**Product**
A welding robot on a travelling column and boom, with a tilting and turning positioner for the work. We sell four a year.

**Who needs it and why**
Makers of turbine casings weld heavy rings by hand, on both rims. They want both seams welded lying flat, without rehandling the ring.

**Work**
- Typical ring: 1.5 m across, 0.75 m tall, 1 t
- Heaviest work: 10 t, with its centre of mass up to 0.5 m above the clamping face and 100 mm off the turning axis
- Tilt through 90° in 25 s at most, at full load; full turns
- Customers' clamps fit 28 mm T-slots to DIN 650

**Torch side**
- Six-axis arm carrying 20 kg, centre of mass 150 mm ahead of the tool flange and 100 mm to one side
- Tool flange ISO 9409-1-50-4-M6
- Travel: 8.5 m along the hall, 4.6 m across; end to end of the hall in 30 s
- Rings lie up to 5 mm off; the torch must stay within 0.5 mm of the seam
- 250 A of welding current without pause

**Hall**
- Crane bridge passes 5.2 m over the floor
- The crane sets work down from above
- Supply 400 V three-phase, 40 A
- Arrives by lorry: no piece over 7 m
- Spatter and grinding dust

**People**
- No fence: the floor stays open to trucks
- The station stops when anyone comes within 2 m of the positioner; safety devices to PL d
- The operator must reach the ring's upper rim by hand while teaching; raised places to ISO 14122-3

**Business**
- Build cost up to €400,000
- We make and service the arm ourselves; complete arms may not be bought in

**Design reasoning**

**What the work and the tool ask**

Ten tonnes weigh 98.1 kN. I expect the clamping face 375 mm above the tilting axis, so at 90° the work's centre hangs 0.875 m out: 86 kN m. Table and clamping beams add about 7 kN m, which makes 93. Work 100 mm off centre asks 9.8 kN m of the turning axis.

At the wrist, the tool's centre lies 250 mm ahead of the fifth axis and 100 mm aside, so 20 kg ask 53 N m there and 20 N m at the sixth axis.

**Column under the middle of the boom**

With the column at one end of the boom, 4.6 m of travel puts the carriage about 5 m out. With it in the middle, the carriage stands at most 2.59 m out. Carriage, arm and tool weigh about 0.55 t, or 5.4 kN. Without its ribs, the column bends by 14 kN m × 2.46 m / EI, which lowers the boom by 0.9 mm at the carriage; at 5 m it would be 3.4 mm. The middle wins. The boom itself adds 0.2 mm.

The column is a 400 mm square of two folded 12 mm shells with outside ribs. The boom is two standard hollow sections, 400 × 200 and 300 × 200 mm. The lower rear one leaves a step for the cable chain. Plate and standard sections need no patterns, which suits four a year and the cost aim.

The platform runs on two size 45 rails, 1.06 m apart. The carriage shifts the moving weight by 0.55 × 2.59 / 5.75 = 0.25 m, so it stays between the rails. Rack and pinion with a 4.5 kW motor give 10 kN at 0.4 m/s, which is 4 kW.

**Arm on the boom's front face**

Hung under the boom, the arm would have its shoulder 525 mm below the underside. Bolted to the front face with its first axis level, it has that axis 275 mm above the underside. For the same shoulder height, a hung arm needs the boom 0.8 m higher, and the hose guide on top would then stand at 5.5 m, in the crane's way. So the first axis is level, and the boom's underside is 3.3 m up, 0.67 m above the ring.

**Tilting ten tonnes**

With one pedestal, about 144 kN would hang 0.92 m beside it: 132 kN m on one bearing set. Two pedestals share the weight, 72 kN each, on spherical roller bearings.

Each side has a toothed sector of 840 mm pitch radius. At the rated 100 kN m each mesh carries 50 / 0.84 = 60 kN on teeth of module 6, 120 mm wide. The two motors are tensioned against each other, which takes up the backlash. An overhung pinion would lean by 0.12 mm across its width on the gearbox's 90 mm shaft, so a hood round each pinion carries an outer bearing. The hood also closes the nip.

Two 4.5 kW motors can't tilt full load at the top speed of 7°/s, which would take 11.4 kW. At 4.5°/s it takes 7.3 kW.

The table turns on a slewing ring with outside teeth. Two sprung brushes lead the welding current past that bearing.

**The arm**

At full stretch the tool asks 20 × 9.81 × 2.08 = 408 N m of the first axis. The links add about 930 N m by estimated masses. The first drive is rated at 1,470 N m. The second needs about 1,100 of its 1,225, the third about 410 of its 480.

The first three axes use bought cycloidal reducers, the fourth a strain wave unit, and the wrist hypoid sets. The first and fourth are hollow, so the harness passes through them; between the two it runs along the outside of the upper arm. The sixth axis is driven across the fifth by mitre gears, and their reaction adds to the fifth drive's load: 196 N × (0.25 + 0.1) m = 69 N m in the worst pose, over its rated 58.

Base and turret are sand-cast in ductile iron. Upper arm, elbow, forearm and wrist are sand-cast in aluminium A356, because their weight loads the joints behind them. Sand patterns are affordable at this volume; injection moulds for the rounded covers aren't, so those are sintered from nylon powder.

Hard stops on the first three joints end in soft steel pieces that yield and are renewed.

**Finding the seam, feeding the wire**

The sag and the ring's own 5 mm rule out blind playback. A laser camera looks at the seam beside the torch. One tool changer carries both and a second one the camera, with a dowel and a diamond pin at each joint of their brackets.

The wire feeder rides on the carriage. One cable chain lies beside the track and one on the boom. Mains, signals and welding cables have separate plugs.

**People on an open floor**

Six laser scanners replace a fence: two at the positioner, two at the platform's corners and two that look along the track. Reset is at a desk outside their fields. The operator teaches from a stand with its deck at 1.18 m. A mat there bars automatic running. The pendant hangs in a holder on the post at the head of the stair; left on the table, it would fall when the table tilts.

**Building and servicing it**

The track comes in three 3.99 m sections with splice plates. Column and boom meet on milled, dowelled flanges. Seats for rails and gearboxes are machined after welding.

Positioner and stand go up first, then track, platform, column, boom, carriage and arm, and last the chains and housing panels. The sides of the housing unscrew, and each cabinet slides out sideways.

**Check against the brief**

- Both seams flat without rehandling: not shown; tilt and turn bring up each rim, but the torch's way to the lower one, past the clamping beams, must be worked out.
- 10 t work: not yet shown in tilt; about 93 of 100 kN m leaves 7 for friction and the tension between the motors, which must be worked out with the table's true weight. Turning is to be tested: 9.8 of 12 kN m leaves only 2.2 for the slewing ring's friction.
- Tilt time: 20 s at full load, once the tilting torque is shown to suffice.
- Full turns: met; 360° each way.
- T-slots: met; 28 mm to DIN 650.
- 20 kg tool: missed at the fifth axis, where the worst pose asks 69 N m of a rated 58, though its peak is 120. It needs a stronger motor, hypoid set and thrust bearings, rated for 69 N m plus the wrist's own weight and the hose's pull, and a forearm with room for them; the added weight loads the joints behind. Fourth and sixth met, 53 of 76 N m and 20 of 30. The first three joints are to be tested, once the links are weighed.
- Tool flange: met; four M6 on a 50 mm circle, a 31.5 mm centring bore and a 6 mm pin hole.
- Travel: met; 9.4 m and 5.17 m.
- End to end in 30 s: met; 24 s.
- Seam within 0.5 mm: to be tested.
- Welding current: met; the source gives 275 A without pause.
- Supply: met; 22 A for the source and 17 A for the controller make 39 of 40 A.
- Spatter and dust: to be tested; the arm's joints are sealed, but rails and racks lie open and need covers, which aren't in the model yet.
- 5.2 m height: met by the structure, at 4.71 m. The arm pointed straight up would pass the limit, so the controller must bar that zone.
- Crane loading: met; with the column at the far end of the track, the boom stands over 5 m clear of the table's edge.
- 7 m pieces: met; the boom is 6.0 m, and the track's rails and rack come in butted lengths.
- Stop at 2 m: the scanners and the mat are PL d; the whole function is to be tested, once its performance level and stopping distances are worked out.
- Floor open to trucks: no fence stands, but the desk's cable duct, between bed and desk, and the track's cables and duct, which reach out past the stair, lie on the floor and need drive-over covers.
- Reach to the rim: to be tested over the guard, which is 1.1 m high; the ring's rim is 1.44 m above the mat and 0.59 m in from the guard's.
- ISO 14122-3: met in heights, missed in the stair's last rise, which the mat makes 207 mm against 197 for the others, so the treads must be respaced to 198; the strength of guard and railings is to be tested. A tilted table leaves a drop behind it, so the guard on that side stands 1.1 m over the mat, like the handrails. At 0.57 m it would ease the reach but let a person fall; at 1.1 m it's still 0.34 m below the ring's rim. On the respaced stair, one going of 210 mm and two rises of 198 mm make 606 mm, over the 600 asked.
- Own arm: met; its castings, shafts and spur gears are our own, while motors, reducers, hypoid and mitre gears, bearings and small fittings are bought.
- €400,000: not costed; that takes a priced parts list before release. Standard sections, bought drives, sand castings and printed covers serve it.

Weak spots still open: only the controller's zones keep the upper arm off the boom and the tool off the forearm, so they must be set and proved before the arm runs. The clamps supplied suit the 1 t ring; heavier work brings its own fixtures.

Another: a full-load overrun at peak torque can bend the tilt stops slightly. As they keep the pinions on the sectors under ten tonnes, they must be resized to take 93 + 160 = 253 kN m, and the impact on top, without yielding. That impact has still to be worked out, from the speed and inertia of the motors, which are geared 3,000 to 1, and from the stiffness of what they run against.

**Soft tilt stops, weak fifth axis**

The model that follows doesn't yet have the stronger fifth drive and the stronger tilt stops, nor the respaced treads and the covers for rails, racks and floor cables. All of them hold up its release.

design.py (build123d, millimetres) builds the pieces and their assembly, and ends with product, the parts list, where each made piece names the folder of its shop programs. Part 1 of 7:

FILE: design.py
"""Welding station: a six-axis arm on a travelling column and boom, with its tilting positioner."""

import math
from collections import namedtuple
from contextlib import contextmanager
from functools import cache, partial

from build123d import *


def sin(angle):
    return math.sin(math.radians(angle))


def cos(angle):
    return math.cos(math.radians(angle))


def face(way, level=0):
    """The plane at that coordinate, looking along way ("+X" to "-Z")."""
    axis = "XYZ".index(way[1])
    normal = [(way[0] == "+") * 2 - 1 if k == axis else 0 for k in range(3)]
    return Plane([level * (k == axis) for k in range(3)], x_dir=(0, 1, 0) if axis == 0 else (1, 0, 0), z_dir=normal)


def on(way, level, points=((0, 0),)):
    """Places on a face; each point gives the two other coordinates in the order x, y, z."""
    plane, axis = face(way), "XYZ".index(way[1])
    return [Plane((*p[:axis], level, *p[axis:]), x_dir=plane.x_dir, z_dir=plane.z_dir).location for p in points]


def at(way, level=0, u=0, v=0):
    return on(way, level, [(u, v)])[0]


def circle(pcd, count, start=0, centre=(0, 0)):
    """A bolt circle; count may be a list of angles."""
    angles = [start + k * 360 / count for k in range(count)] if isinstance(count, int) else count
    return [(centre[0] + pcd / 2 * cos(a), centre[1] + pcd / 2 * sin(a)) for a in angles]


def beside(radius, angles, centre=(0, 0)):
    """Points (x, z) round a joint of the arm; the angles count as the joint's do, from z toward x."""
    return circle(2 * radius, [90 - angle for angle in angles], centre=centre)


def grid(us, vs):
    return [(u, v) for u in us for v in vs]


def corners(width, height, centres=((0, 0),)):
    return [(x + u * width / 2, y + v * height / 2) for x, y in centres for u in (-1, 1) for v in (-1, 1)]


def shifted(points, centres):
    return [(x + u, y + v) for x, y in centres for u, v in points]


def row(count, pitch, middle=0):
    return [middle + (k - (count - 1) / 2) * pitch for k in range(count)]


# ---------------------------------------------------------------- sizes

LEAD_IN = 0.5
BACKLASH, TILT_BACKLASH = 0.05, 0.15  # off the teeth of each gear; the two tilt motors are tensioned against each other, which takes theirs up
SNUG, PRESS, SHRINK = 0.01, 0.05, 0.08  # interference of bearing rings, which shoulders hold, of ground press fits and of large or turned ones
TIGHT = 0.025  # under size of a reamed hole that keeps its dowel or needle cup
SLIDE, SLIP = 0.03, 0.05  # play of a keyed or pinned hub, and of a spigot
STOCK, SKIM = 3, 2  # on the machined faces of castings, and on those of plate and bar
WELD_STOCK = 5  # on seats that are milled after welding and stress relief
PAD_LENGTHS = {"track": 2, "boom": 3}
LICK = 0.5  # on small faces that are only ground
PLATE_BREAK, SHEET_BREAK = 0.5, 0.3  # on cut edges that hands and cables meet
PINION_GAP, SHIM, GASKET = 2, 0.5, 0.1  # under a rack's pinion; shims are chosen to set a mesh; liquid gasket

# Linear guides: rail width, height, screw, pitch, counterbore; block height, width, length, screw pattern and screw
Guide = namedtuple("Guide", "width height screw pitch sink top span length along across thread")
GUIDE_30 = Guide(28, 26, 8, 80, 12, 42, 90, 97.4, 52, 72, 10)
GUIDE_45 = Guide(45, 38, 12, 105, 17, 60, 120, 139, 80, 100, 12)
BUFFERS, BUFFER_STUD = {"Track": (100, 80), "Boom": (80, 63)}, 35  # for 420 and 170 J at full speed
STRIKER_T, STRIKER_H, CHOCK_T, CHOCK_H = 50, 120, 20, 70

# Bores of the cable clamps, energy chains, floor duct
CORD_D, PAIR_D, ARM_SLEEVE, BASE_LEAD, CRADLE_LEAD, TRUNK_D, HOSE_D = 6, 18, 19, 25, 32, 48, 50
Clamp = namedtuple("Clamp", "length centres height")
CLAMP_GROUPS = {12: Clamp(37, 20, 27), 18: Clamp(42, 26, 33), 25: Clamp(50, 33, 36), 32: Clamp(59, 40, 42), 54: Clamp(86, 66, 66)}  # DIN 3015-1, by largest bore
CLAMP_SINK, TRUNK_CLAMP = 7, CLAMP_GROUPS[54]
CHAIN_W, CHAIN_H, CHAIN_WALL, TRACK_CHAIN_L, BOOM_CHAIN_L, CLAMP_L, CLAMP_PAD_T = 100, 72, 5, 5600, 3100, 30, 12
TRUNK_Z, ANCHOR_SCREWS = TRUNK_CLAMP.height / 2, grid(row(2, TRUNK_CLAMP.centres), (0, CLAMP_L))
TRUNK_SLOT, RISER_H = (-36, 80, -210, -40, 20), 72  # the cables' way through the platform
DUCT_X, DUCT_Y = -1800, (-5100, -2850)  # under the stair
FLOOR_CLAMP = Pos(DUCT_X + 730, DUCT_Y[0] - 300, CLAMP_PAD_T) * Rot(0, 0, 90)

# Floor track
SECTION_L, SECTIONS, TRACK_Y = 3990, 3, -4200
SLEEPER_L, SLEEPER_W, SLEEPER_T, SLEEPER_PITCH = 1760, 300, 30, 1750
ANCHOR_X = 835
BEAM_X, BEAM_W, BEAM_H, BEAM_WALL = 500, 200, 400, 12.5
TRACK_PAD_W, TRACK_PAD_T, TRACK_PAD_L = 140, 40 - WELD_STOCK, SECTION_L // PAD_LENGTHS["track"]
TRACK_RAIL_X, TRACK_RAIL_Z = 530, SLEEPER_T + BEAM_H + TRACK_PAD_T
TRACK_RACK_X, TRACK_RACK_W, TRACK_RACK_H, TRACK_RACK_PITCH = 447, 36, 39, 285
DATUM_D, DATUM_L, DATUM_H = 10, 16, 4  # pins that rails, racks and the slewing ring are pushed against
TRACK_DATUMS = grid(row(2, 1155), (BEAM_X - TRACK_RAIL_X + (GUIDE_45.width + DATUM_D) / 2, BEAM_X - TRACK_RACK_X - (TRACK_RACK_W + DATUM_D) / 2))
TRACK_PINION_D = 100  # module 4, 25 teeth
TIE_T, TIE_TOP, TRACK_COVER_T = 20, 280, 4  # a foot has room between the cover and the strikers
SPLICE_T, SPLICE_Z, SPLICE_SCREWS = 12, 165, grid((-110, -40, 40, 110), (-75, 75))
TRACK_COVER_SCREWS = grid((-330, 330), row(3, SLEEPER_PITCH))
TRACK_TRAY_X, TRACK_TRAY_W, TRAY_T, TRACK_CHAIN_Y = -700, 140, 3, -200
TRACK_ANCHOR = Pos(TRACK_TRAY_X, TRACK_Y + TRACK_CHAIN_Y, SLEEPER_T + TRAY_T)
TRACK_L, TRACK_STOP_T, TRACK_STOP_Z = SECTIONS * SECTION_L, 50, 460

# Travelling platform
BLOCK_PAD_T = 12 - WELD_STOCK
PLATFORM_Z, PLATFORM_T, PLATFORM_W, PLATFORM_FRONT, PLATFORM_BACK = TRACK_RAIL_Z + GUIDE_45.top + BLOCK_PAD_T, 50, 1500, -1550, 1350
DECK_Z = PLATFORM_Z + PLATFORM_T
PLATFORM_CLAMP = Pos(TRACK_TRAY_X, TRACK_CHAIN_Y, PLATFORM_Z - CLAMP_PAD_T) * Rot(0, 180, 0)
ROLLER_D, ROLLER_CHEEK_T, ROLLERS = 50, 8, row(3, 1600, TRACK_CHAIN_Y - 1900)  # carry the chain's upper run beyond its fixed end
ROLLER_L, ROLLER_Z = TRACK_TRAY_W - TRAY_T - 2 * ROLLER_CHEEK_T, PLATFORM_Z - CLAMP_PAD_T - CHAIN_H - 3 - ROLLER_D / 2
TRACK_BLOCKS = grid((-TRACK_RAIL_X, TRACK_RAIL_X), (-1000, -50, 900))
TRACK_STRIKERS = (-1230, 1130)
TRACK_DRIVE = (TRACK_RACK_X - TRACK_RACK_W / 2 - TRACK_PINION_D / 2, 600)
PLINTH_X, PLINTH_L, PLINTH_W, PLINTH_H = 320, 620, 80, 160 - WELD_STOCK
DRUM_AT, DRUM_D, DRUM_H = (-60, 1030), 520, 900
HOUSING_W, HOUSING_FRONT, HOUSING_BACK, HOUSING_H, HOUSING_T = 560, -1270, -380, 1480, 2
HOUSING_EAVE, HOUSING_BEVEL = 1360, 55
VENT_ZS, VENT_PITCH, VENT_W = (1105, 575), 30, 12
HOUSING_SCREWS, LID_SCREWS = grid((-303, 303), (-1200, -450)), row(3, 360, -825)
CABINET_X, CABINET_Y, CABINET_W, CABINET_L = 130, -940, 210, 540
WELDING_PLUG_L, SOURCE_SOCKETS = 95, grid((-50, -95), [110]) + grid((-150, -195), [45])  # EN 60974-12: two to the feeder, two from the work
HOUSING_FRAME_T, PANEL_SCREWS = 5, grid((-258, 258), (100, 730)) + grid((-200, 200), [HOUSING_EAVE])
HOUSING_FEET = grid((-256, 256), (HOUSING_FRONT + 20, HOUSING_BACK - 60))  # the frame stays; lid and sides unscrew, which bares the plugs and lets each cabinet out sideways
FAN_D, FAN_T, FAN_SCREWS, FANS = 172, 51, circle(162, 4, 45), grid((-120, 120), [1230])
DECK_RISER, DECK_CLAMP = Pos(0, HOUSING_BACK + 28), Pos(150, HOUSING_BACK + 28)  # grip the cables that leave the housing
TIE_BRIDGE_H, TIE_LEVELS = 14, (200, 575, 950)
CORD_CLAMPS = {"deck": [Pos(HOUSING_W / 2 + 65, HOUSING_BACK + 100 - y) for y in TIE_LEVELS], "front": [Pos(665, HOUSING_BACK + 100 - y) for y in TIE_LEVELS],
               "back": [Pos(450 - x, 420) * Rot(0, 0, 90) for x in TIE_LEVELS]}
CLEANER_AT, CLEANER_POST_H, CLEANER_SCREWS = (40, -1390), 1080, corners(130, 130)

# Column and boom
BOOM_Z, BOOM_L, BOOM_REAR_H, END_T = 3300, 6000, 300, 12
FLANGE_L, FLANGE_W, FOOT_T, HEAD_T = 760, 620, 55 - WELD_STOCK, 30 - WELD_STOCK
FOOT_Z = DECK_Z + PLINTH_H
FOOT_BOLTS, HEAD_BOLTS = grid((-PLINTH_X, PLINTH_X), row(4, 180)), grid((-335, -90, 90, 335), (-268, 268))
FOOT_DOWELS, HEAD_DOWELS = grid((-PLINTH_X, PLINTH_X), [0]), [(-240, -268), (240, 268)]  # reamed with the seats; they keep the boom square to the track
COLUMN_W, COLUMN_T, COLUMN_H = 400, 12, BOOM_Z - 2 * HEAD_T - FOOT_Z - FOOT_T
RIB_X, RIB_T, RIB_END, RIB_WAIST = 150, 20, 105, 65
PAD_T, PAD_L, RAIL_SCREWS = 20 - WELD_STOCK, BOOM_L // PAD_LENGTHS["boom"], BOOM_L // GUIDE_30.pitch
FRONT_RAIL_Z, TOP_RAIL_Y, TOP_PAD_Y, FRONT_PAD_W, TOP_PAD_W = 145, -100, -65, 80, 150
BOOM_RACK_Y, BOOM_RACK_W, BOOM_RACK_H, BOOM_RACK_PITCH = -1, 22, 24, 250
FRONT_DATUMS = grid(row(2, 1200), [-(GUIDE_30.width + DATUM_D) / 2])
TOP_DATUMS = grid(row(2, 1200), (TOP_RAIL_Y - TOP_PAD_Y + (GUIDE_30.width + DATUM_D) / 2, BOOM_RACK_Y - TOP_PAD_Y - (BOOM_RACK_W + DATUM_D) / 2))
BOOM_PINION_D = 60  # module 2, 30 teeth
BOOM_TRAY_W, BOOM_TRAY_L, BOOM_TRAY_Y, BOOM_TRAY_Z, BOOM_CHAIN_X = 116, 2985, 175, BOOM_REAR_H + CLAMP_PAD_T, 250
BOOM_ANCHOR = Pos(BOOM_CHAIN_X, BOOM_TRAY_Y, BOOM_TRAY_Z + TRAY_T) * Rot(0, 0, -90)
BOOM_STOP_X, BOOM_STOP_Y, BOOM_STOP_Z, BOOM_STOP_T = 2940, 58, 358, 45
SADDLE_CLAMP = at("+Y", FLANGE_W / 2, 0, -HEAD_T / 2)

# Carriage, about its middle on the boom's underside
CARRIAGE_X, CARRIAGE_W, CARRIAGE_T, CARRIAGE_LOW, CARRIAGE_BACK = -1655, 580, 40, 72, 122
CARRIAGE_IN_Y, CARRIAGE_IN_Z = SKIM - BEAM_W - PAD_T - GUIDE_30.top, BEAM_H + PAD_T + GUIDE_30.top - SKIM
CARRIAGE_FACE, CARRIAGE_TOP = CARRIAGE_IN_Y - CARRIAGE_T, CARRIAGE_IN_Z + CARRIAGE_T
BLOCK_X, TOP_BLOCK_X, ARM_Z, ARM_PAD_T = 225, 215, 275, 18 - LICK
FRONT_BLOCK_SCREWS = corners(GUIDE_30.along, GUIDE_30.across, grid((-BLOCK_X, BLOCK_X), [FRONT_RAIL_Z]))
TOP_BLOCK_SCREWS = corners(GUIDE_30.along, GUIDE_30.across, grid((-TOP_BLOCK_X, TOP_BLOCK_X), [TOP_RAIL_Y]))
CHAIN_BRACKET_AT, CHAIN_BRACKET_H, CHAIN_BRACKET_SCREWS = (255, BOOM_TRAY_Y), 162, grid([0], (-104, -128))  # the chain's moving end
CARRIAGE_CLAMP = Pos(*CHAIN_BRACKET_AT, CARRIAGE_TOP + CHAIN_BRACKET_H - CLAMP_PAD_T) * Rot(0, 0, -90) * Rot(0, 180, 0)
LEAD_CLAMP = Pos(105, -262, CARRIAGE_TOP) * Rot(0, 0, 20)
CARRIAGE_DRIVE = (-40, BOOM_RACK_Y + BOOM_RACK_W / 2 + BOOM_PINION_D / 2)
POST, POST_WALL, POST_X, POST_Y, POST_FOOT_T = 80, 4, 220, -225, 20
POST_SCREWS = corners(106, 106)
CRANK_H, CRANK_REACH, FEEDER_POST_H, SHELF_H, SHELF_REACH = 553, 440, 420, 330, 330
JIB_L, JIB_BACK, JIB_SPLAY, JIB_SEAT, STUB_AT, STUB_H = 720, 220, 28, 365, 110, 160
FEEDER_AT, FEEDER_SCREWS, FEEDER_SOCKETS = (-20, -420), corners(90, 306), grid((12, 52), [146])
EURO_SOCKET, EURO_D, EURO_L, CONNECTOR_L = at("-Y", -140, 0, 110), 33, 16, 95  # central connector, M33 x 2
SPOOL_D, SPOOL_W, SPOOL_REACH, SPOOL_H, HANGER_T = 300, 103, 166, 155, 12

# The arm: link lengths, and the angles at which it stands
SHOULDER_X, SHOULDER_Z, UPPER_ARM_L, ELBOW_OFFSET, FOREARM_L, WRIST_L = 150, 525, 790, 250, 835, 100
POSE = (19.7, 17, -12.8, 133, 69, 0)
RANGES = ((-170, 170), (-100, 160), (-175, 80), (-200, 200), (-140, 140), (-270, 270))  # J3 against the upper arm; with J2 over 458 degrees
BASE_W, BASE_FOOT, BASE_H, BASE_BOLTS, BASE_BOX_X = 343, 25, 250, corners(290, 290), -235
BASE_PLATE_SCREWS = grid((-78, 78), (22, 97, 172))
BASE_SOCKET, SOCKET_SCREWS = at("-X", BASE_BOX_X - 4, 0, 55), corners(130, 32)  # size 24 B
BASE_CLAMP = Pos(-45, 0, 32) * Rot(0, 0, -90)
BOARD_Z, BOARD_T, BOARD_SIZE, BOARD_HOLES = 128, 1.6, (124, 66), corners(114, 56)
CELL_AT, CELL_RIVETS = (-5, 21), [(2.75, 6), (49.23, -6)]  # Keystone 2460 holder

# Servo motors: frame, pilot, bolt circle, screw, flange, shaft, its length, key, body, encoder cap, thread and depth in the shaft's end to DIN 332-2
Servo = namedtuple("Servo", "frame pilot pcd screw flange shaft reach key body cap centre", defaults=[None])
SERVO_60 = Servo(60, 50, 70, 5, 7, 9, 25, 3, 108, 27)
SERVO_90 = Servo(90, 80, 100, 6, 9, 14, 30, 5, 145, 35, (5, 12.5))
SERVO_130 = Servo(130, 110, 145, 8, 12, 24, 40, 8, 170, 40, (8, 19))
SERVO_174 = Servo(174, 114.3, 200, 12, 18, 35, 70, 10, 225, 40)
HUB_GAP, J1_HUB_L, SMALL_HUB_L = 4, 14, 9  # the pinions' hubs on these shafts

# Planetary gearboxes: flange, its thickness, pilot, bolt circle, screw, how many, body, length, shaft, its length, key, motor
Gearbox = namedtuple("Gearbox", "frame flange pilot pcd screw bolts body length shaft reach key motor")
GEARBOX_140 = Gearbox(150, 14, 110, 185, 10, 4, 124, 100, 32, 82, 10, SERVO_130)
GEARBOX_210 = Gearbox(230, 20, 160, 265, 20, 4, 190, 220, 55, 112, 16, SERVO_174)
GEARBOX_340 = Gearbox(450, 30, 240, 400, 20, 12, 300, 330, 90, 210, 25, SERVO_174)
PILOT_L, ECCENTRIC_D, ECCENTRICITY = 15, 200, 1.5  # a ring round the turn gearbox's pilot sets its pinion's backlash
HANDLE_D, HANDLE_L, HANDLE_SUNK, HANDLE = 8, 60, 12, at("-Y", -ECCENTRIC_D / 2, 0, PILOT_L / 2)  # stands out past the flange; 25 degrees each way move the pinion 0.6

# Cycloidal reducers: case, pilot, its depth, case screws; output, its screws; input hub, its seal and the length of its screw
Cycloid = namedtuple("Cycloid", "d pilot depth pcd screw out out_pcd out_screw hub seal hub_screw motor")
J2_REDUCER = Cycloid(210, 168, 42, 189, 8, 150, 112, 12, 40, 62, 25, SERVO_130)
J3_REDUCER = Cycloid(186, 146, 36, 166, 8, 130, 94, 10, 30, 47, 20, SERVO_90)
REDUCER_Y, REDUCER_FLANGE, REDUCER_OUT = -62, 20, 27
INPUT_GEAR_L, INPUT_GEAR_WEB = 15 - REDUCER_Y, 10  # from the motor's face; between the shaft's end and the screw's head
J1_D, J1_PILOT, J1_CASE_PCD, J1_DECK, J1_BORE, J1_TUBE, J1_SEAL = 290, 205, 236, 224, 62, 55, 65
J1_MODULE, J1_TEETH, J1_GEAR_Z, J1_GEAR_W, J1_GEAR_PCD, J1_ROOM = 2, (24, 88), 322, 20, 78, 188
J1_MOTOR_Y, J1_MOTOR_Z = J1_MODULE * sum(J1_TEETH) / 2, 361

# Turret
TURRET_Z, TURRET_TOP, TURRET_SPOT_Z = 318, 365, 356
TURRET_BOLTS = circle(250, (52, 128, 156, 184, 212, 240, 305))
TURRET_SIDE = [(38, 330, 8), (160, 330, 8), (267, 430, 45), (267, 645, 55), (34, 645, 50)]
TURRET_COVER_SIDE = [(-85, 370, 30), (206, 370, 40), (270, 429, 48), (270, 648, 58), (25, 648, 60), (-85, 592, 45)]
TURRET_COVER_SCREWS = (("+X", 267, [(68, 545), (90, 492)]), ("+Z", 645, [(125, 42), (200, 42)]))
TURRET_CLAMP = Pos(12, -112, TURRET_SPOT_Z + 4) * Rot(0, 0, 10)
ZERO_MARK, ZERO_MARK_SCREWS = Pos(188, 0, 645) * Rot(1, 0, 0) * Pos(0, -28), grid((-12, 12), [6])  # for mastering J2; it lies on the draft of the casting

# Upper arm: station, half width, outer face, bevel
UPPER_ARM_ROWS = [(-120, 44, -149, 10), (-85, 86, -152, 10), (-45, 110, -154, 11), (0, 116, -157, 12), (45, 110, -168, 16), (170, 80, -213, 18),
                  (660, 75, -213, 14), (740, 93, -213, 24), (790, 99, -197, 26), (845, 83, -163, 14), (892, 38, -148, 10)]
UPPER_ARM_ROOM = [(94, 80, -171), (172, 63, -200), (702, 59, -200)]
UPPER_ARM_IN, UPPER_ARM_OUT, UPPER_ARM_PARTING, HUB_FACE, HUB_FLOOR, PRESSURE_RING_T = -97, -213, -103, -85, -117, 5
CABLE_COVER_Z, CABLE_COVER_SCREWS, UPPER_ARM_CLAMPS = (222, 628), grid((-50, 50), (240, 610)), (198, 652)

# Elbow, about J3
ELBOW_BACK, ELBOW_FACE, J4_SEAT = 94, 170, 158
ELBOW_SIDE = [(-100, -100, 70), (110, -100, 60), (173, 20, 20), (173, 200, 5), (91, 200, 5), (91, 122, 10), (-100, 100, 70)]
ELBOW_POCKETS = [(58, -84, 6), (100, -84, 20), (135, -14, 8), (100, -14, 6), (100, -40, 40)], [(108, 102, 8), (148, 102, 8), (148, 150, 8), (108, 150, 8)]  # the stop dogs stand between them
ELBOW_HEAD = [(-86, 162, 55), (0, 158), (120, 162, 35), (122, 285, 45), (62, 334, 50), (0, 337), (-86, 334, 62)]
ELBOW_COVER_SCREWS = [(-62, 188), (103, 182), (92, 290), (-58, 308)]
J4_MODULE, J4_TEETH, J4_MOTOR_ANGLE, J4_GEAR_W = 1.5, (30, 54), -45, 12
J4_MOTOR = circle(J4_MODULE * sum(J4_TEETH), [J4_MOTOR_ANGLE], centre=(0, ELBOW_OFFSET))[0]
ELBOW_CLAMP, HOSE_CLAMP = at("+X", ELBOW_FACE, -42, 72) * Rot(0, 0, 90), Pos(132, 12, 330) * Rot(0, 0, 55)

# Hard stops of J1 to J3: a dog, pressed deep into its casting, meets soft steel that bears the drive's peak torque, yields under an overrun and is then renewed
DOG_D, DOG_L, DOG_SUNK, OVERRUN = 30, 28, 45, 2
J1_DOG = at("-Z", TURRET_Z, 175)
J1_STOP_X, J1_STOP_Z, J1_STOP_T, J1_STOP_L, J1_STOP_FOOT = -177, 184, 30, 160, 35
J1_STOP_NECK, J1_STOP_TIP = 36, 24  # the neck bends at 55 kN and takes 1.3 kJ in 8 degrees of J1
J1_STOP_SCREWS, J1_STOP_DOWELS = grid([0], (-64, 64)), grid([0], (-28, 28))
Crush = namedtuple("Crush", "radius width dog span")  # a crush link on the path of the upper arm's dog, that dog's angle, the joint's range
J2_CRUSH, J3_CRUSH = Crush(133, 48, -20, RANGES[1]), Crush(118, 40, 200, RANGES[2])  # an eye flattens at 50 and 20 kN, and takes 1.4 and 0.5 kJ
CRUSH_T, CRUSH_DOGS = 25, (-13, 13)
J2_LINK = at("-Y", REDUCER_Y - STOCK, SHOULDER_X, SHOULDER_Z) * Rot(0, 0, -90 - J2_CRUSH.dog - sum(J2_CRUSH.span) / 2)
J3_LINK = at("-Y", REDUCER_Y - STOCK) * Rot(0, 0, -90 - J3_CRUSH.dog + sum(J3_CRUSH.span) / 2)
TURRET_DOGS, ELBOW_DOGS = ([link * Pos(*p) for p in circle(2 * crush.radius, CRUSH_DOGS)] for link, crush in ((J2_LINK, J2_CRUSH), (J3_LINK, J3_CRUSH)))
UPPER_ARM_DOGS = on("+Y", UPPER_ARM_IN, beside(J2_CRUSH.radius, [J2_CRUSH.dog]) + beside(J3_CRUSH.radius, [J3_CRUSH.dog], (0, UPPER_ARM_L)))

# Inlet and outlet of each reducer's grease room, and how deep they are drilled
GREASE_PORTS = {"J1": (on("+Z", TURRET_TOP + 1.5, [(-78, 0), (-55, -55)]), 24), "J2": ([at("+X", 267, -19, SHOULDER_Z), at("+Z", 645, SHOULDER_X, -19)], 50),
                "J3": (on("+Y", STOCK, circle(120, 2)), 30), "J4": (on("+X", ELBOW_FACE, grid([92], (215, 270))), 32)}

# Strain wave unit, size 32, hollow
WAVE_D, WAVE_FLANGE, WAVE_PCD, WAVE_BODY, WAVE_DEPTH, WAVE_OUT, WAVE_OUT_D, WAVE_OUT_PCD = 147, 11, 132, 115, 32.5, 25, 97, 72
WAVE_IN, WAVE_IN_D, WAVE_IN_PCD, WAVE_SHAFT, WAVE_BORE = -39.5, 54, 45, 44, 36

# Forearm, about its own axis from the elbow
NECK_X, NECK_D, NECK_BOLTS, NECK_DOWELS = 200, 156, corners(88, 88), circle(120, 2)
SIDE_X, SIDE_Y, COVER_Y, FORK_Y, FORK_X, DOME_R = 312, 58, 79, 45, 712, 56
FOREARM_EDGE = [(575, 70, 200), (700, 47, 200), (765, 47, 80), (812, DOME_R, 60), (FOREARM_L + DOME_R, DOME_R, DOME_R - 0.5)]
FOREARM_LUGS = grid([592], (-40, 40)) + grid([661], (-25, 25)) + grid([420], (-45, 45))  # hold the casting on the mill
COVER_SEAMS = (565, 748)
MOTOR_COVER_SCREWS = grid((328,), (-36, 36)) + grid((400, 478, 553), (-61, 61))
SHAFT_COVER_SCREWS = grid((578,), (-58, 58)) + grid((722,), (-39, 39))
WRIST_COVER_SCREWS = [(762, -38), (762, -17), *circle(102, (-100, -35, 35, 100), centre=(FOREARM_L, 0))]
HATCH_X, HATCH_Z, HATCH_SCREWS = 612, -76, grid((-50, 0, 50), (-36, 36))
WRIST_MODULE, WRIST_TEETH, WRIST_MOTOR, WRIST_SHAFT = 1, (22, 30), (35, 5), (59, 15)
WRIST_MOTOR_X, WRIST_GEAR_X, SHANK_D, TAIL_D = 510, 523, 12, 10
BRACKET_T, BRACKET_W, BRACKET_EARS, BRACKET_SCREWS = 10, 84, 108, grid([WRIST_MOTOR_X + 5], (-48, 48))  # the two brackets wall the spur gears off from the motors
TAIL_BLOCK_X, TAIL_BLOCK_L, SHAFT_BLOCK_X, SHAFT_BLOCK_L = 559, 20, 769, 42
BLOCK_W, BLOCK_TONGUE, BLOCK_SUNK, BLOCK_TOP = 50, 28, 11, 14  # from the forearm's side face
GROOVE_DEPTH, COVER_GAP = BLOCK_SUNK + 0.3, 0.4  # the blocks seat on their wings and the covers on their rims alone; liquid gasket fills both gaps
GROOVE_FLOOR = 3  # a cast pad inside each cheek of the fork backs the shaft's groove
TAIL_BLOCK_SCREWS, SHAFT_BLOCK_SCREWS = grid([0], (-19, 19)), corners(20, 38)
JOURNAL_D, NEEDLE_D, NEEDLE_L, NEEDLES, PINION_NOSE = 15, 21, 12, (-14, 11), 806  # two HK 1512 behind the hypoid pinion's head
THRUST_BLOCK_X, THRUST_BLOCK, THRUST_BLOCK_W, THRUST_WING_T = 694, 32, 52, 8  # a cube between two wings
THRUST_BLOCK_SCREWS, THRUST_BLOCK_DOWELS = corners(20, 42), grid([0], (-21, 21))
THRUST_D, THRUST_L, THRUST_COLLAR_T = 28, 11, 3  # two 51201 back to back, preloaded by the nut: 12,000 h at the 1.5 kN of J5's rated torque
THRUST_SHOULDERS = row(2, THRUST_BLOCK - 2 * (THRUST_L + THRUST_COLLAR_T), THRUST_BLOCK_X)
SHANK_THREAD, COVER_WALLS = (668, 680), ((WRIST_MOTOR_X, WRIST_GEAR_X - 1), (550, 554), (COVER_SEAMS[1], 753))
MITRE_D, MITRE_BORE, MITRE_Z, MITRE_CAP_T = 55, 19, (17, 33.5), 5  # module 2.5, 22 teeth
MITRE_KEY, MITRE_KEY_L, MITRE_KEYWAY = 6, 12, 3.5  # DIN 6885
WRIST_W, NOSE_X, NOSE_D, NOSE_PCD = 84, 78, 82, 73
TRUNNION_FACE, TRUNNION_TOP, CROWN_PCD, CROWN_T, CROWN_TEETH = 66, 68, 40, 5, (65, 88)
TAPER_L, TAPER_ANGLE, TAPER_GAP, TAPER_SCREWS = 9, 15, 0.5, circle(15, 4)  # four M6 draw the trunnion's cone into its hub, where friction holds 290 N m
TRUNNION_HUB_D, TRUNNION_HUB_Y, HUB_SCREWS, HUB_DOWELS = 86, 33, circle(72, (60, 120, 240, 300)), circle(72, 2, 90)
CHEEK_BEARING, CHEEK_SHOULDERS = (30, 55, 10), (35, 47)  # 8.4 kN static against 3.6 kN at J5's peak torque
CHEEK_Y, CHEEK_RING_T, CHEEK_RING_SCREWS = SIDE_Y - CHEEK_BEARING[2], 2, circle(66, range(-170, 131, 50))
WHEEL_PIN_Z = 17
CIRCLIP_GROOVE, CIRCLIP_T = (28.6, CHEEK_Y - 1.6, CHEEK_Y), 1.5  # DIN 471 for 30

# Spring pin ISO 8752 of the wrist wheels
SPRING_PIN_D = 4  # nominal diameter: that of the drilled hole
SPRING_PIN_L = 20  # length
SPRING_PIN_WALL = 0.8  # wall thickness
SPRING_PIN_CHAMFER = 0.75  # length of the tapered ends
SPRING_PIN_SLOT = 0.48  # slot width, fitted

# Tool, about the flange
ADAPTER_T, CHANGER_L, CHANGER_PCD, TOOL_PLATE_T, SENSOR_L = 14, 90, 80, 20, 85
TOOL_PLATE_X = ADAPTER_T + CHANGER_L
SENSOR_X = TOOL_PLATE_X + TOOL_PLATE_T
CAMERA_CHANGER = (198, 120)
TORCH_AT, TORCH_LEAN, TORCH_TAIL, NECK_BEND, NOZZLE_L = (262, 128), 21, 70, 20, 96
CAMERA_KNEE, CAMERA_LEAN, CAMERA_BEND, CAMERA_SLANT = 50, 40, 74, 15
HOLDER_SCREWS, TORCH_PAD_SCREWS, TORCH_PINCH_SCREWS = grid((-21, -7), [0]), grid([0], (18, 35)), grid([27], (12, 38))
KNEE_SCREWS, CAMERA_SCREWS = grid((42, 60), [0]), grid([0], (15, 50))
KNEE_PEG = at("+Y", 16, 28, 0)
CHANGER_DOWELS, HOLDER_DOWELS, TORCH_PAD_DOWELS = circle(56, 2, 90), grid((4, 23), [0]), grid([0], (5, 44))  # a dowel and a diamond pin locate each joint of the tool
DISC_DOWELS, KNEE_DOWELS, CAMERA_DOWELS = grid([0], (-6, 6)), [(35, -5), (67, 5)], grid([0], (2, 62))
TORCH_PAD_X, TORCH_PAD_T, SEAT_STOCK = -30, 12, 1
TORCH = Pos(*TORCH_AT) * Rot(0, 0, -TORCH_LEAN) * face("+X").location
NOZZLE = Pos(0, 0, 160) * Rot(0, -NECK_BEND, 0) * Pos(0, 0, 56)
CAMERA = Pos(CAMERA_BEND, 0, -10) * Rot(0, CAMERA_SLANT, 0) * Plane((34, 0, 0), x_dir=(0, 0, 1), z_dir=(1, 0, 0)).location

# Positioner, about its tilting axis
POSITIONER_AT, TILT_Z, BED_T = (-3052, -1520), 1510, 40
BED_ANCHORS, JUNCTION_AT, JUNCTION_SIZE = grid((-1270, 0, 1270), (-820, 720)), (1150, -380), (200, 360, 300)
JUNCTION_SOCKETS, RETURN_STUDS, RETURN_SEAT = grid((-150, -108), [35]), grid((-135, 135), [205]), 14  # the welding return passes the box on a copper bar of its own
BED_EARTH, DECK_EARTH, TRACK_EARTH, CARRIAGE_EARTH, CRADLE_EARTH = (1170, -730), (30, -500), (-ANCHOR_X, 90), (30, -170), (60, -110)  # earth studs
BED_CLAMPS = [Pos(x, -1000, BED_T) * Rot(0, 0, 90) for x in (-700, 700)]
CRADLE_X, CRADLE_Y, CRADLE_Z, CRADLE_T, CHEEK_T = 740, 560, 103, 40, 65 - WELD_STOCK
PEDESTAL_X, PEDESTAL_T, PLUMMER_L, PLUMMER_H, CAP_T = 920, 60, 380, 130, 45 - WELD_STOCK
PLUMMER_BORE = 100
TILT_JOURNAL_D = PLUMMER_BORE + 0.02  # ground to m5 for the spherical roller bearing
CAP_L = PLUMMER_L + 1  # between the chocks; shims close the gap once the axis is aligned
WEB_Y, WEB_T, SILL_Z = 470, 30, -1290
WEB_CLAMP, SILL_CLAMP = at("+Y", WEB_T / 2, 300, -170), Pos(0, -380, SILL_Z) * Rot(0, 0, 90)
TILT_MODULE, TILT_TEETH, SECTOR_T, TURN_MODULE, TURN_TEETH = 6, (28, 280), 120, 6, (20, 160)
HOOD_D, HOOD_GAP, HOOD_T, HOOD_BORE, HOOD_CAP_T, HOOD_SCREWS = 320, 5, 30, 185, 12, circle(210, 4, 45)  # a hood round each tilt pinion carries its outer bearing
HOOD_H, HOOD_NIPPLE, PINION_BEARING = PEDESTAL_X - PEDESTAL_T / 2 + SKIM - CRADLE_X + HOOD_GAP, (70, 0), (120, 165, 27)
TILT_RANGE, TILT_DRIVE_ANGLE = 90, 225
TILT_DRIVE = circle(TILT_MODULE * sum(TILT_TEETH), [TILT_DRIVE_ANGLE])[0]
TURN_DRIVE = (TURN_MODULE * sum(TURN_TEETH) / 2, 0)
SECTOR_PCD, SECTOR_BOLTS, TILT_PIN_BOLTS, PLUMMER_BOLTS = 1380, range(-45, 46, 15), circle(190, 8, 22.5), (-160, 160)
SECTOR_DOWELS, CHEEK_COVER_SCREWS = (-37.5, 37.5), grid((-340, 340), [40]) + grid((-180, 180), [-170])
CHEEK_SEATS = (-215, CRADLE_Z + 5), (-775, -395)  # bands for the pin and for the sector, which are faced, bored and reamed in line on the welded cradle
TILT_STOP_R, TILT_STOP_W, TILT_LUG_T, TILT_LUG_ANGLE, TILT_OVERRUN = (520, 600), 100, 25, 4, 2  # the stops keep the pinions on the sectors
SLEW_H, SLEW_INNER_PCD, SLEW_OUTER_PCD, SLEW_BOLTS = 85, 760, 890, 18
SLEW_Z, SLEW_BORE, SLEW_RACE_D, SLEW_SPIGOT_D = CRADLE_Z + CRADLE_T - STOCK, 700, 824, 935  # the inner ring sits in a milled seat
TABLE_DATUMS = circle(SLEW_SPIGOT_D + DATUM_D, 3)
TABLE_SEAT_T, TABLE_SEAT, BRUSH_TRACK = 15 - WELD_STOCK, (800, 1020), (1460, 1650)  # rings under the table, for the slewing ring and the earth brushes
TABLE_Z, TABLE_D, TABLE_T, TABLE_ANGLE = SLEW_Z + SLEW_H + TABLE_SEAT_T, 2480, 40, -16  # too large for the lathe: its edge is broken with the grinder, not turned
JAW_R, JAW_L, JAW_W, JAW_H, JAW_BOLTS = 735, 1000, 400, 100, grid((-100, 380), (-120, 120))
BRUSHES, BRUSH_SCREWS = grid((-640, 640), [460]), grid((-39, 39), [0])
WORK_H, WORK_D, WORK_FLANGE_D, WORK_LIP_D, WORK_LIP_T, WORK_CLAMP_R, WORK_CLAMP_H = 740, 1360, 1490, 1100, 58, 510, 113

# Operator's stand, in the positioner's frame on the floor
STAND_Z, STAND_T, STAND_X, STAND_FRONT, STAND_BACK = 1180, 10, (-1120, 435), -2270, -1130
STAND_LEGS = (-1040, 355), (-2100, -1540)
GUARD_R, GUARD_H, GUARD_T, GUARD_ANGLE, GUARD_RIM_W, GUARD_RIM_T = 1310, 1105, 3, 90, 20, 5  # its rim is 1,100 over the mat
RAIL_D, RAIL_WALL, RAIL_BEND, RAIL_TOP, RAIL_FOOT_T = 42.4, 3.2, 75, 1077, 12  # 1,100 over the mat, to ISO 14122-3
KNEE_RAILS = (674, 272)
GATE_AT, GATE_W, FENCE_AT, FENCE_BAY = (-1040, -1793), 525, (-330, -2190), 710
RETURN_W, RETURN_ANGLE, TOE_H, TOE_T = 385, 34, 110, 4  # the railing from the gate hoop to the guard, and the toe plate
RETURN = Pos(GATE_AT[0], GATE_AT[1] + GATE_W / 2) * Rot(0, 0, RETURN_ANGLE) * Pos(125 + RETURN_W / 2, 0)
STAIR_Y, STAIR_W, STAIR_STEPS, TREAD_GOING, TREAD_L, STRINGER_T = -1810, 700, 5, 210, 230, 10  # 43 degrees; its foot is 780 clear of the platform's edge and 630 of its scanner
STAIR_RUN, HANDRAIL_YS = STAIR_STEPS * TREAD_GOING, row(2, STAIR_W + 2 * STRINGER_T + RAIL_D, STAIR_Y)
HANDRAIL_Z, HANDRAIL_STARTS, GRAB_POST_X = 895, (65, 265), FENCE_AT[0] + FENCE_BAY  # from the deck's edge
HOLDER_AT, HOLDER_L, PENDANT_SHOULDER = (40, 880), 110, 11.25  # the pendant's holder on the grab post; where the pendant's shoulders meet its edges, from the pendant's middle
RAIL_FOOT_SCREWS, STOP_BOX_SCREWS = corners(70, 70), [(-26, -26), (26, 26)]

# Safeguards. Scanners of 275 degrees stand on the diagonals of opposite corners, so that only the platform or the bed lies in their blind sectors
SCANNER_W, SCANNER_SCREWS, SCANNER_OUT, DECK_STOP = 100, corners(120, 70), 60, Pos(-680, 620)
CORNER_SCANNERS = [Pos(side * (PLATFORM_W / 2 + SCANNER_OUT), y - side * SCANNER_OUT, CHOCK_H) * Rot(0, 0, 135 + 90 * side) * Rot(0, 180, 0) for side, y in ((1, PLATFORM_FRONT), (-1, PLATFORM_BACK))]
BED_SCANNERS = [Pos(1265, -965, BED_T) * Rot(0, 0, 225), Pos(-1265, 865, BED_T) * Rot(0, 0, 45)]
BED_CORD_CLAMPS = [Pos(x, 760, BED_T) * Rot(0, 0, 90) for x in row(3, -800)]
# Two more hang under the platform and look along the track between its beams, 140 over the cover
TROUGH_SCANNERS = [Pos(side * 250, y + side * (SCANNER_W - STRIKER_T) / 2, -PLATFORM_T) * Rot(0, 0, 90 + 90 * side) * Rot(0, 180, 0) for side, y in zip((1, -1), TRACK_STRIKERS)]
TROUGH_HOLES = [(395, -1000), (-395, 900)]
# A mat on the stand bars automatic running while anyone is up there; reset and start are at a desk outside the fields, which are set to 2 m round the bed, in sight of stand and track
MAT_T, MAT_LEAD, MAT_SCREWS = 10, (230, -1960), grid((-960, 300), (-2110, -1540)) + grid((-500, 300), [-1340])
DESK_AT, DESK_SIZE, DESK_SCREWS, DESK_BUTTONS, DESK_DUCT_X = (-4000, -1000), (100, 260, 70), corners(76, 236), row(4, 55), -2625


# ---------------------------------------------------------------- features

UP = (Align.CENTER, Align.CENTER, Align.MIN)
PITCH = {3: 0.5, 4: 0.7, 5: 0.8, 6: 1, 8: 1.25, 10: 1.5, 12: 1.75, 16: 2, 20: 2.5, 24: 3}
CLEAR = {3: 3.4, 4: 4.5, 5: 5.5, 6: 6.6, 8: 9, 10: 11, 12: 13.5, 16: 17.5, 20: 22, 24: 25}
HEAD = {3: 5.5, 4: 7, 5: 8.5, 6: 10, 8: 13, 10: 16, 12: 18, 16: 24, 20: 30}
KEY = {3: 2.5, 4: 3, 5: 4, 6: 5, 8: 6, 10: 8, 12: 10, 16: 14, 20: 17}
Cut = namedtuple("Cut", "kind places d depth more")


def rounded_path(points, radii, closed):
    """Straights through the points, with an arc at each corner that has a radius."""
    points, stops = [Vector(p) for p in points], []
    for k, (here, radius) in enumerate(zip(points, radii)):
        if not radius:
            stops.append([here])
            continue
        back, ahead = (points[k - 1] - here).normalized(), (points[(k + 1) % len(points)] - here).normalized()
        half = math.acos(back.dot(ahead)) / 2
        middle = here + (back + ahead).normalized() * (radius / math.sin(half) - radius)
        stops.append([here + back * (radius / math.tan(half)), middle, here + ahead * (radius / math.tan(half))])
    edges = []
    for k, stop in enumerate(stops):
        if len(stop) == 3:
            edges.append(Edge.make_three_point_arc(*stop))
        following = stops[(k + 1) % len(stops)][0]
        if (closed or k < len(stops) - 1) and (following - stop[-1]).length > 1e-6:
            edges.append(Edge.make_line(stop[-1], following))
    return Wire(edges)


def outline(way, level, points, inset=0):
    """A face inside the corners (u, v) or (u, v, radius), drawn in by inset all round."""
    flat = [Vector(p[0], p[1]) for p in points]
    sense = math.copysign(1, sum(a.cross(b).Z for a, b in zip(flat, flat[1:] + flat[:1])))
    moved, radii = [], []
    for k, here in enumerate(flat):
        a, b = (here - flat[k - 1]).normalized(), (flat[(k + 1) % len(flat)] - here).normalized()
        spot = here + Vector(-a.Y - b.Y, a.X + b.X) * (sense * inset / (1 + a.dot(b)))
        moved.append((spot.X, spot.Y))
        radii.append(max(points[k][2] - inset * sense * math.copysign(1, a.cross(b).Z), 0.5) if len(points[k]) > 2 else 0)
    return Face(rounded_path([place.position for place in on(way, level, moved)], radii, True))


def oblong(u0, u1, v0, v1, *radius):
    return [(u0, v0, *radius), (u1, v0, *radius), (u1, v1, *radius), (u0, v1, *radius)]


def slab(axis, start, end, points, mode=Mode.ADD):
    """The outline extruded along an axis between two levels."""
    extrude(outline("+" + axis, start, points), amount=end - start, dir=face("+" + axis).z_dir, mode=mode)


def block(x0, x1, y0, y1, z0, z1, mode=Mode.ADD):
    slab("Z", z0, z1, oblong(x0, x1, y0, y1), mode)


def crowned(axis, points, steps, mode=Mode.ADD, ruled=True):
    """The outline lofted through (level, inset) steps: draft, bevels and crowns."""
    add(Solid.make_loft([outline("+" + axis, level, points, inset).outer_wire() for level, inset in steps], ruled), mode=mode)


def shoulder(start, end, inset, first=0, count=5):
    """Steps for a rounded edge that rises from start to end while it draws in."""
    return [(start + (end - start) * sin(75 * k / count) / sin(75), first + inset * (1 - cos(75 * k / count)) / (1 - cos(75))) for k in range(count + 1)]


def spun(profile, places=(Location(),), mode=Mode.ADD):
    """A profile of (diameter, z) revolved about the z axis of each place."""
    solid = Solid.revolve(Face(Wire.make_polygon([(d / 2, 0, z) for d, z in profile])), 360, Axis.Z)
    add([solid.moved(place) for place in places], mode=mode)


def ring(bore, d, z0, z1):
    return [(bore, z0), (d, z0), (d, z1), (bore, z1)]


def keep_blank(piece):
    if not hasattr(piece, "cuts"):
        piece.blank, piece.cuts = piece.part, []


def noted(piece, *cut):
    """Keeps the blank as it comes to the machine, and the list of what is cut from it."""
    keep_blank(piece)
    piece.cuts.append(Cut(*cut))


def drill(piece, places, d, depth, kind="drill", point=0.18):
    noted(piece, kind, places, d, depth, None)
    spun([(0, 0), (d, 0), (d, -depth), (0, -depth - point * d)], places, Mode.SUBTRACT)


def ream(piece, places, d, depth, point=0.18):
    noted(piece, "ream", places, d, depth, None)
    spun([(0, 0), (d, 0), (d, -depth - 1), (0, -depth - 1 - point * d)], places, Mode.SUBTRACT)


def tap(piece, places, d, depth):
    """A thread at its major diameter, over a core hole that is three pitches deeper."""
    noted(piece, "tap", places, d, depth, None)
    core, floor = d - PITCH[d], -depth - 3 * PITCH[d]
    spun([(0, 0), (d, 0), (d, -depth), (core, -depth), (core, floor), (0, floor - 0.18 * core)], places, Mode.SUBTRACT)


def recess(piece, places, d, depth, opening=0):
    """A round pocket or spot face; opening is the hole that is there already."""
    noted(piece, "recess", places, d, depth, opening)
    spun(ring(0, d, -depth, 0), places, Mode.SUBTRACT)


def seat(piece, places, d, depth, opening=0):
    """A bore of H7 with a lead-in chamfer."""
    noted(piece, "seat", places, d, depth, opening)
    spun([(0, 0), (d + 2 * LEAD_IN, 0), (d, -LEAD_IN), (d, -depth), (0, -depth)], places, Mode.SUBTRACT)


def ground_bore(piece, place, d, depth):
    """A hole that is ground to size after welding or hardening."""
    noted(piece, "bore", [place], d, depth, None)
    spun(ring(0, d, -depth, 0), [place], Mode.SUBTRACT)


def pocket(piece, places, width, height, radius, depth):
    noted(piece, "pocket", places, 2 * radius, depth, (width, height))
    solid = Solid.extrude(outline("+Z", 0, oblong(-width / 2, width / 2, -height / 2, height / 2, radius)), (0, 0, -depth))
    add([solid.moved(place) for place in places], mode=Mode.SUBTRACT)


def ground(piece, way, level, xs, ys):
    """A level seat that the wheel runs right across."""
    noted(piece, "face", on(way, level), 0, LICK, (xs, ys))
    block(*xs, *ys, level - LICK, level + LICK, Mode.SUBTRACT)


def faced(piece, places, length, width, depth=WELD_STOCK):
    """A seat that the face mill runs right across, along the x of each place; the places lie on the finished face."""
    noted(piece, "plane", [place * Pos(0, 0, depth) for place in places], 0, depth, (length, width))
    solid = Solid.extrude(outline("+Z", 0, oblong(*row(2, length), *row(2, width))), (0, 0, depth))
    add([solid.moved(place) for place in places], mode=Mode.SUBTRACT)


def sunk_holes(piece, places, depth):
    """For the screws that hold a plate on the mill, with their heads under the face that is cut."""
    drill(piece, places, 6.6, depth)
    drill(piece, places, 18, WELD_STOCK + 4, "blind", 0.3)


def ring_seat(piece, places, inner, d, depth):
    noted(piece, "ring", places, d, depth, inner)
    spun(ring(inner, d, -depth, 0), places, Mode.SUBTRACT)


def counterbore(piece, places, d, sink, depth):
    """Clearance hole and head room for a socket screw of size d."""
    drill(piece, places, CLEAR[d], depth)
    recess(piece, places, HEAD[d] + 1, sink, CLEAR[d])


def dressed(piece, sides, size, free=lambda edge: True):
    """Breaks the free edges of these faces of a cut piece; gives each face with its edges."""
    keep_blank(piece)
    rims = [(side, side.edges().filter_by(free)) for side in sides]
    chamfer([edge for _, edges in rims for edge in edges], size)
    return {"rims": rims, "break": size}


def both_sides(piece, axis=Axis.Z):
    faces = piece.faces().filter_by(axis).sort_by(axis)
    return faces[0], faces[-1]


def done(piece, **stock):
    """The finished shape, which carries its blank, its cuts and the sizes of its stock."""
    part = piece.part
    part.blank, part.cuts, part.stock = getattr(piece, "blank", None), getattr(piece, "cuts", []), stock
    return part


def box_tube(axis, width, height, wall, start, end, mitres=(0, 0)):
    """Hollow section along an axis; width lies along the next axis, and the mitres slope across it."""
    plane = {"X": Plane.YZ, "Y": Plane.ZX, "Z": Plane.XY}[axis]
    rim = oblong(-width / 2, width / 2, -height / 2, height / 2, 2 * wall)
    section = Face(outline("+Z", start - width, rim).outer_wire(), [outline("+Z", start - width, rim, wall).outer_wire()])
    first, last = (math.tan(math.radians(m)) * width for m in mitres)
    between = outline("+Y", -height, [(-width, start - first), (width, start + first), (width, end + last), (-width, end - last)])
    add(Solid.extrude(section, (0, 0, end - start + 2 * width)).moved(plane.location))
    add(Solid.extrude(between, (0, 2 * height, 0)).moved(plane.location), mode=Mode.INTERSECT)
    return {"axis": axis, "section": {"type": "box", "w": width, "h": height, "wall": wall, "r": 2 * wall}, "from": start, "to": end,
            "start": {"mitre": mitres[0]}, "end": {"mitre": mitres[1]}}


def flat_bar(length, width, height):
    """Bright flat bar along x, standing on z = 0."""
    block(*row(2, length), *row(2, width), 0, height)
    return {"axis": "X", "centre": [0, 0, height / 2], "section": {"type": "rect", "w": width, "h": height}, "from": -length / 2, "to": length / 2}


def bent_tube(points, radius, d, wall):
    path = rounded_path(points, [0, *[radius] * (len(points) - 2), 0], False)
    plane = Plane(points[0], z_dir=Vector(points[1]) - Vector(points[0]))
    sweep(Face(Wire.make_circle(d / 2, plane), [Wire.make_circle(d / 2 - wall, plane)]), path)
    return {"points": points, "radius": radius, "d": d, "wall": wall}

def folded(points, t, y0, y1):
    """Sheet from y0 to y1, folded along y; points (x, z) run along its middle. The inside radius is 2 t."""
    path = [Vector(x, y0, z) for x, z in points]
    ways = [(b - a).normalized() for a, b in zip(path, path[1:])]
    sides = []
    for side in (1, -1):
        spots = []
        for k, here in enumerate(path):
            a, b = ways[max(k - 1, 0)], ways[min(k, len(ways) - 1)]
            spot = here + Vector(-a.Z - b.Z, 0, a.X + b.X) * (side * t / 2 / (1 + a.dot(b)))
            spots.append((spot, 2.5 * t + side * math.copysign(t / 2, a.cross(b).Y) if 0 < k < len(ways) else 0))
        sides += spots[::side]
    extrude(Face(rounded_path(*zip(*sides), True)), amount=y1 - y0, dir=(0, 1, 0))
    return {"points": points, "t": t, "y0": y0, "y1": y1}


def teeth(module, count, z0, z1, span=None, backlash=BACKLASH):
    """Cuts involute gaps of 20 degrees round z, with a tooth on +x; span: only so many gaps to each side of it."""
    pitch_r = module * count / 2
    base, root, tip = pitch_r * cos(20), pitch_r - 1.25 * module, pitch_r + 1.1 * module

    def flank(r, side):
        roll = math.acos(min(base / r, 1))
        half = (math.pi * module / 2 + backlash) / (2 * pitch_r) + math.tan(roll) - roll - (math.tan(math.radians(20)) - math.radians(20))
        return Vector(r * math.cos(half), side * r * math.sin(half), z0)

    low = max(base, root + 0.42 * module)
    edges = [Edge.make_line((root, 0.2 * module, z0), (root, -0.2 * module, z0)), Edge.make_line(flank(tip, 1) + Vector(module, 0), flank(tip, -1) + Vector(module, 0))]
    for side in (1, -1):
        floor, foot = Vector(root, side * 0.2 * module, z0), flank(low, side)
        edges.append(Edge.make_three_point_arc(floor, (0.75 * root + 0.25 * foot.X, 0.39 * floor.Y + 0.61 * foot.Y, z0), foot))
        for r0, r1 in ((low, pitch_r), (pitch_r, tip)) if count < 25 else ((low, tip),):
            edges.append(Edge.make_three_point_arc(flank(r0, side), flank((r0 + r1) / 2, side), flank(r1, side)))
        edges.append(Edge.make_line(flank(tip, side), flank(tip, side) + Vector(module, 0)))
    gap = Solid.extrude(Face(Wire.combine(edges)[0]), (0, 0, z1 - z0))
    add([gap.rotate(Axis.Z, (k + 0.5) * 360 / count) for k in (range(-span, span) if span else range(count))], mode=Mode.SUBTRACT)
    return {"module": module, "teeth": count, "from": z0, "to": z1, "backlash": backlash}


# ---------------------------------------------------------------- bought parts

def threads(piece, places, d, depth):
    """Tapped holes of a bought part."""
    noted(piece, "tap", places, d, depth, None)
    spun(ring(0, d, -depth, 0), places, Mode.SUBTRACT)


def holes(places, d, depth):
    spun(ring(0, d, -depth, 0), places, Mode.SUBTRACT)


def octagon(across, *radius):
    return [(*p, *radius) for p in circle(across / cos(22.5), 8, 22.5)]


def square(side, *radius):
    return oblong(-side / 2, side / 2, -side / 2, side / 2, *radius)


def key_top(drive):
    """From the axis to the top of a parallel key to DIN 6885."""
    return drive.shaft / 2 + {3: 1.2, 5: 2, 8: 3, 10: 3, 16: 4, 25: 5}[drive.key]


def keyed_bore(drive, z0, z1, tight=0):
    spun(ring(0, drive.shaft - tight, z0, z1), mode=Mode.SUBTRACT)
    block(0, key_top(drive) + 0.2, -drive.key / 2, drive.key / 2, z0, z1, Mode.SUBTRACT)


def make_screw(d, length):
    with BuildPart() as screw:
        spun([(0, -length), (d - 1, -length), (d, 0.5 - length), (d, 0), (HEAD[d], 0), (HEAD[d], 0.9 * d), (0.89 * HEAD[d], d), (0, d)])
        slab("Z", 0.45 * d, d, circle(KEY[d] / cos(30), 6), Mode.SUBTRACT)
    return done(screw)


def make_round(*profile):
    with BuildPart() as part:
        spun(profile)
    return done(part)


def make_dowel(d, length):
    return make_round((0, 0), *barrel(d + SNUG, 0, length, d / 10), (0, length))


def make_diamond_pin(d, length, head):
    """A round shank under z = 0. The head keeps two lands, across x, so that its hole may be off along x."""
    land, shank = d / 6, length - head
    with BuildPart() as pin:
        spun([(0, 0), (d - SNUG, 0), *barrel(d - SNUG, 0, head, d / 10)[2:], (0, head)])
        slab("Z", 0, head, [(d / 3, 0), (land / 2, d / 2), (-land / 2, d / 2), (-d / 3, 0), (-land / 2, -d / 2), (land / 2, -d / 2)], Mode.INTERSECT)
        spun([(0, -shank), *barrel(d + SNUG, -shank, 0, d / 10), (0, 0)])
    return done(pin)


def make_spring_pin_pin():
    with BuildPart() as pin:
        with Locations((0, 0, -SPRING_PIN_L / 2)):
            Cylinder(SPRING_PIN_D / 2, SPRING_PIN_L)
            chamfer(pin.edges().filter_by(GeomType.CIRCLE), SPRING_PIN_CHAMFER, 0.5 * SPRING_PIN_WALL)
            Cylinder(SPRING_PIN_D / 2 - SPRING_PIN_WALL, SPRING_PIN_L, mode=Mode.SUBTRACT)
        with Locations((0, -SPRING_PIN_D / 2, -SPRING_PIN_L / 2)):
            Box(SPRING_PIN_SLOT, SPRING_PIN_D, SPRING_PIN_L, mode=Mode.SUBTRACT)
    return pin.part


def make_set_screw(d, length):
    with BuildPart() as screw:
        spun([(0, -length), (d - 1, -length), (d, 0.5 - length), (d, 0), (0, 0)])
        slab("Z", -0.4 * length, 0, circle(d / 2 / cos(30), 6), Mode.SUBTRACT)
    return done(screw)


def make_circlip():
    d = CIRCLIP_GROOVE[0]
    with BuildPart() as circlip:
        with BuildSketch():
            with Locations((0, 0.7)):
                Circle(d / 2 + 2.8)
            with Locations((0, -15.3)):
                RectangleRounded(13, 6, 1)
            Circle(d / 2, mode=Mode.SUBTRACT)
            Rectangle(4.2, d, align=(Align.CENTER, Align.MAX), mode=Mode.SUBTRACT)
            with Locations((-4.3, -16.2), (4.3, -16.2)):
                Circle(1, mode=Mode.SUBTRACT)
        extrude(amount=CIRCLIP_T)
    return done(circlip)


def make_earth_stud():
    """Hexagon collar, the gap for a cable lug, serrated lock washer and nut."""
    with BuildPart() as stud:
        spun([(0, -16), *barrel(8, -16, 20), (0, 20)])
        spun(ring(0, 15, 9.5, 10.5))
        for z0, z1 in ((0, 8), (10.5, 17)):
            slab("Z", z0, z1, circle(15, 6))
    return done(stud)


def make_nut(d, across, height):
    with BuildPart() as nut:
        slab("Z", 0, height, circle(across / cos(30), 6))
        spun([(d, 0), (across, 0), (across + 4, 1.2), (across + 4, height - 1.2), (across, height), (d, height)], mode=Mode.INTERSECT)
    return done(nut)


def make_grease_nipple():
    with BuildPart() as nipple:
        spun([(0, -5.5), (5, -5.5), (6, -5), (6, 3), (4.9, 4.4), (4.9, 5.8), (6.5, 6.8), (6.5, 7.9), (3.2, 10.5), (0, 10.5)])
        slab("Z", 0, 3, circle(7 / cos(30), 6))
    return done(nipple)


def make_mitre_key():
    with BuildPart() as key:
        Box(MITRE_KEY, MITRE_KEY, MITRE_KEY_L, align=UP)
    return done(key)


def make_tapping_screw():
    return make_round((0, -13), (1, -13), (4.8, -9), (4.8, 0), (9.1, 0), (9.1, 2.3), (6, 4), (0, 4))


def make_buffer(d, length):
    return make_round((0, -BUFFER_STUD), (12, -BUFFER_STUD), (12, 0), (d, 0), (d, length), (0, length))


def make_roller_ring(inner):
    """The inner ring has one rib and comes apart from the outer ring, which keeps the rollers."""
    bore, d, width = PINION_BEARING
    race, rib = bore + 13, bore + 19
    if inner:
        return make_round((bore, 0), (rib, 0), (rib, 5), (race, 5), (race, width - 3), (race - 1.5, width), (bore, width))
    return make_round((d, 0), (d, width), (rib + 8, width), (rib + 8, width - 6), (race + 0.1, width - 6), (race + 0.1, 6), (rib + 8, 6), (rib + 8, 0))


def make_race(bore, d, width, inner):
    split, rise = bore + 0.4 * (d - bore) + (0 if inner else 0.1), 0.2 * (d - bore)
    way = [(split, 0), (split, 0.3 * width), (split + rise, width / 2), (split, 0.7 * width), (split, width)]
    return make_round(*way, *[(bore if inner else d, z) for z in (width, 0)])


def make_seal(bore, d, width):
    # Drawn as it sits, with its case squeezed and its lip spread
    return make_round((d, 0), (d, width), (d - 3, width), (d - 3, 2), (bore + 5, 2), (bore + 5, width - 0.5), (bore + 3, width - 0.5), (bore, 0.72 * width), (bore + 3, 2), (bore + 3, 0))


def clamp_size(bore):
    return next(size for largest, size in CLAMP_GROUPS.items() if bore <= largest)


def make_clamp(bore):
    """Two-shell clamp to DIN 3015-1; the bundle runs along y."""
    length, _, height = clamp_size(bore)
    with BuildPart() as clamp:
        slab("Y", -CLAMP_L / 2, CLAMP_L / 2, oblong(-length / 2, length / 2, 0, height, 2))
        holes(on("+Y", CLAMP_L / 2, [(0, height / 2)]), bore, CLAMP_L)
        holes(clamp_screws(Location(), bore, height), CLEAR[6], height)
        holes(clamp_screws(Location(), bore, height), HEAD[6] + 1, CLAMP_SINK)
    return done(clamp)


def clamp_screws(place, bore, height=0):
    return [place * Pos(x, 0, height) for x in row(2, clamp_size(bore).centres)]


def rail_section(guide, play=0):
    w, waist, h = guide.width / 2 + play, 0.366 * guide.width + play, guide.height
    half = [(w, -play), (w, 0.45 * h), (waist, 0.58 * h), (waist, 0.68 * h), (w, 0.8 * h), (w, h + play)]
    return half + [(-y, z) for y, z in half[::-1]]


def make_rail(guide, count):
    with BuildPart() as rail:
        slab("X", *row(2, (count - 0.5) * guide.pitch), rail_section(guide))
        spun([(0, 0), (CLEAR[guide.screw], 0), (CLEAR[guide.screw], guide.height - guide.sink), (HEAD[guide.screw] + 1, guide.height - guide.sink), (HEAD[guide.screw] + 1, guide.height), (0, guide.height)],
             on("+Z", 0, grid(row(count, guide.pitch), [0])), Mode.SUBTRACT)
    return done(rail)


def make_guide_block(guide):
    with BuildPart() as runner:
        slab("X", -guide.length / 2, guide.length / 2, oblong(-0.32 * guide.span, 0.32 * guide.span, guide.top / 7, guide.top - 2))
        slab("X", -0.36 * guide.length, 0.36 * guide.length, oblong(-guide.span / 2, guide.span / 2, guide.top - 1.6 * guide.thread, guide.top))
        slab("X", -guide.length, guide.length, rail_section(guide, 0.05), Mode.SUBTRACT)
        threads(runner, on("+Z", guide.top, corners(guide.along, guide.across)), guide.thread, 1.6 * guide.thread)
    return done(runner)
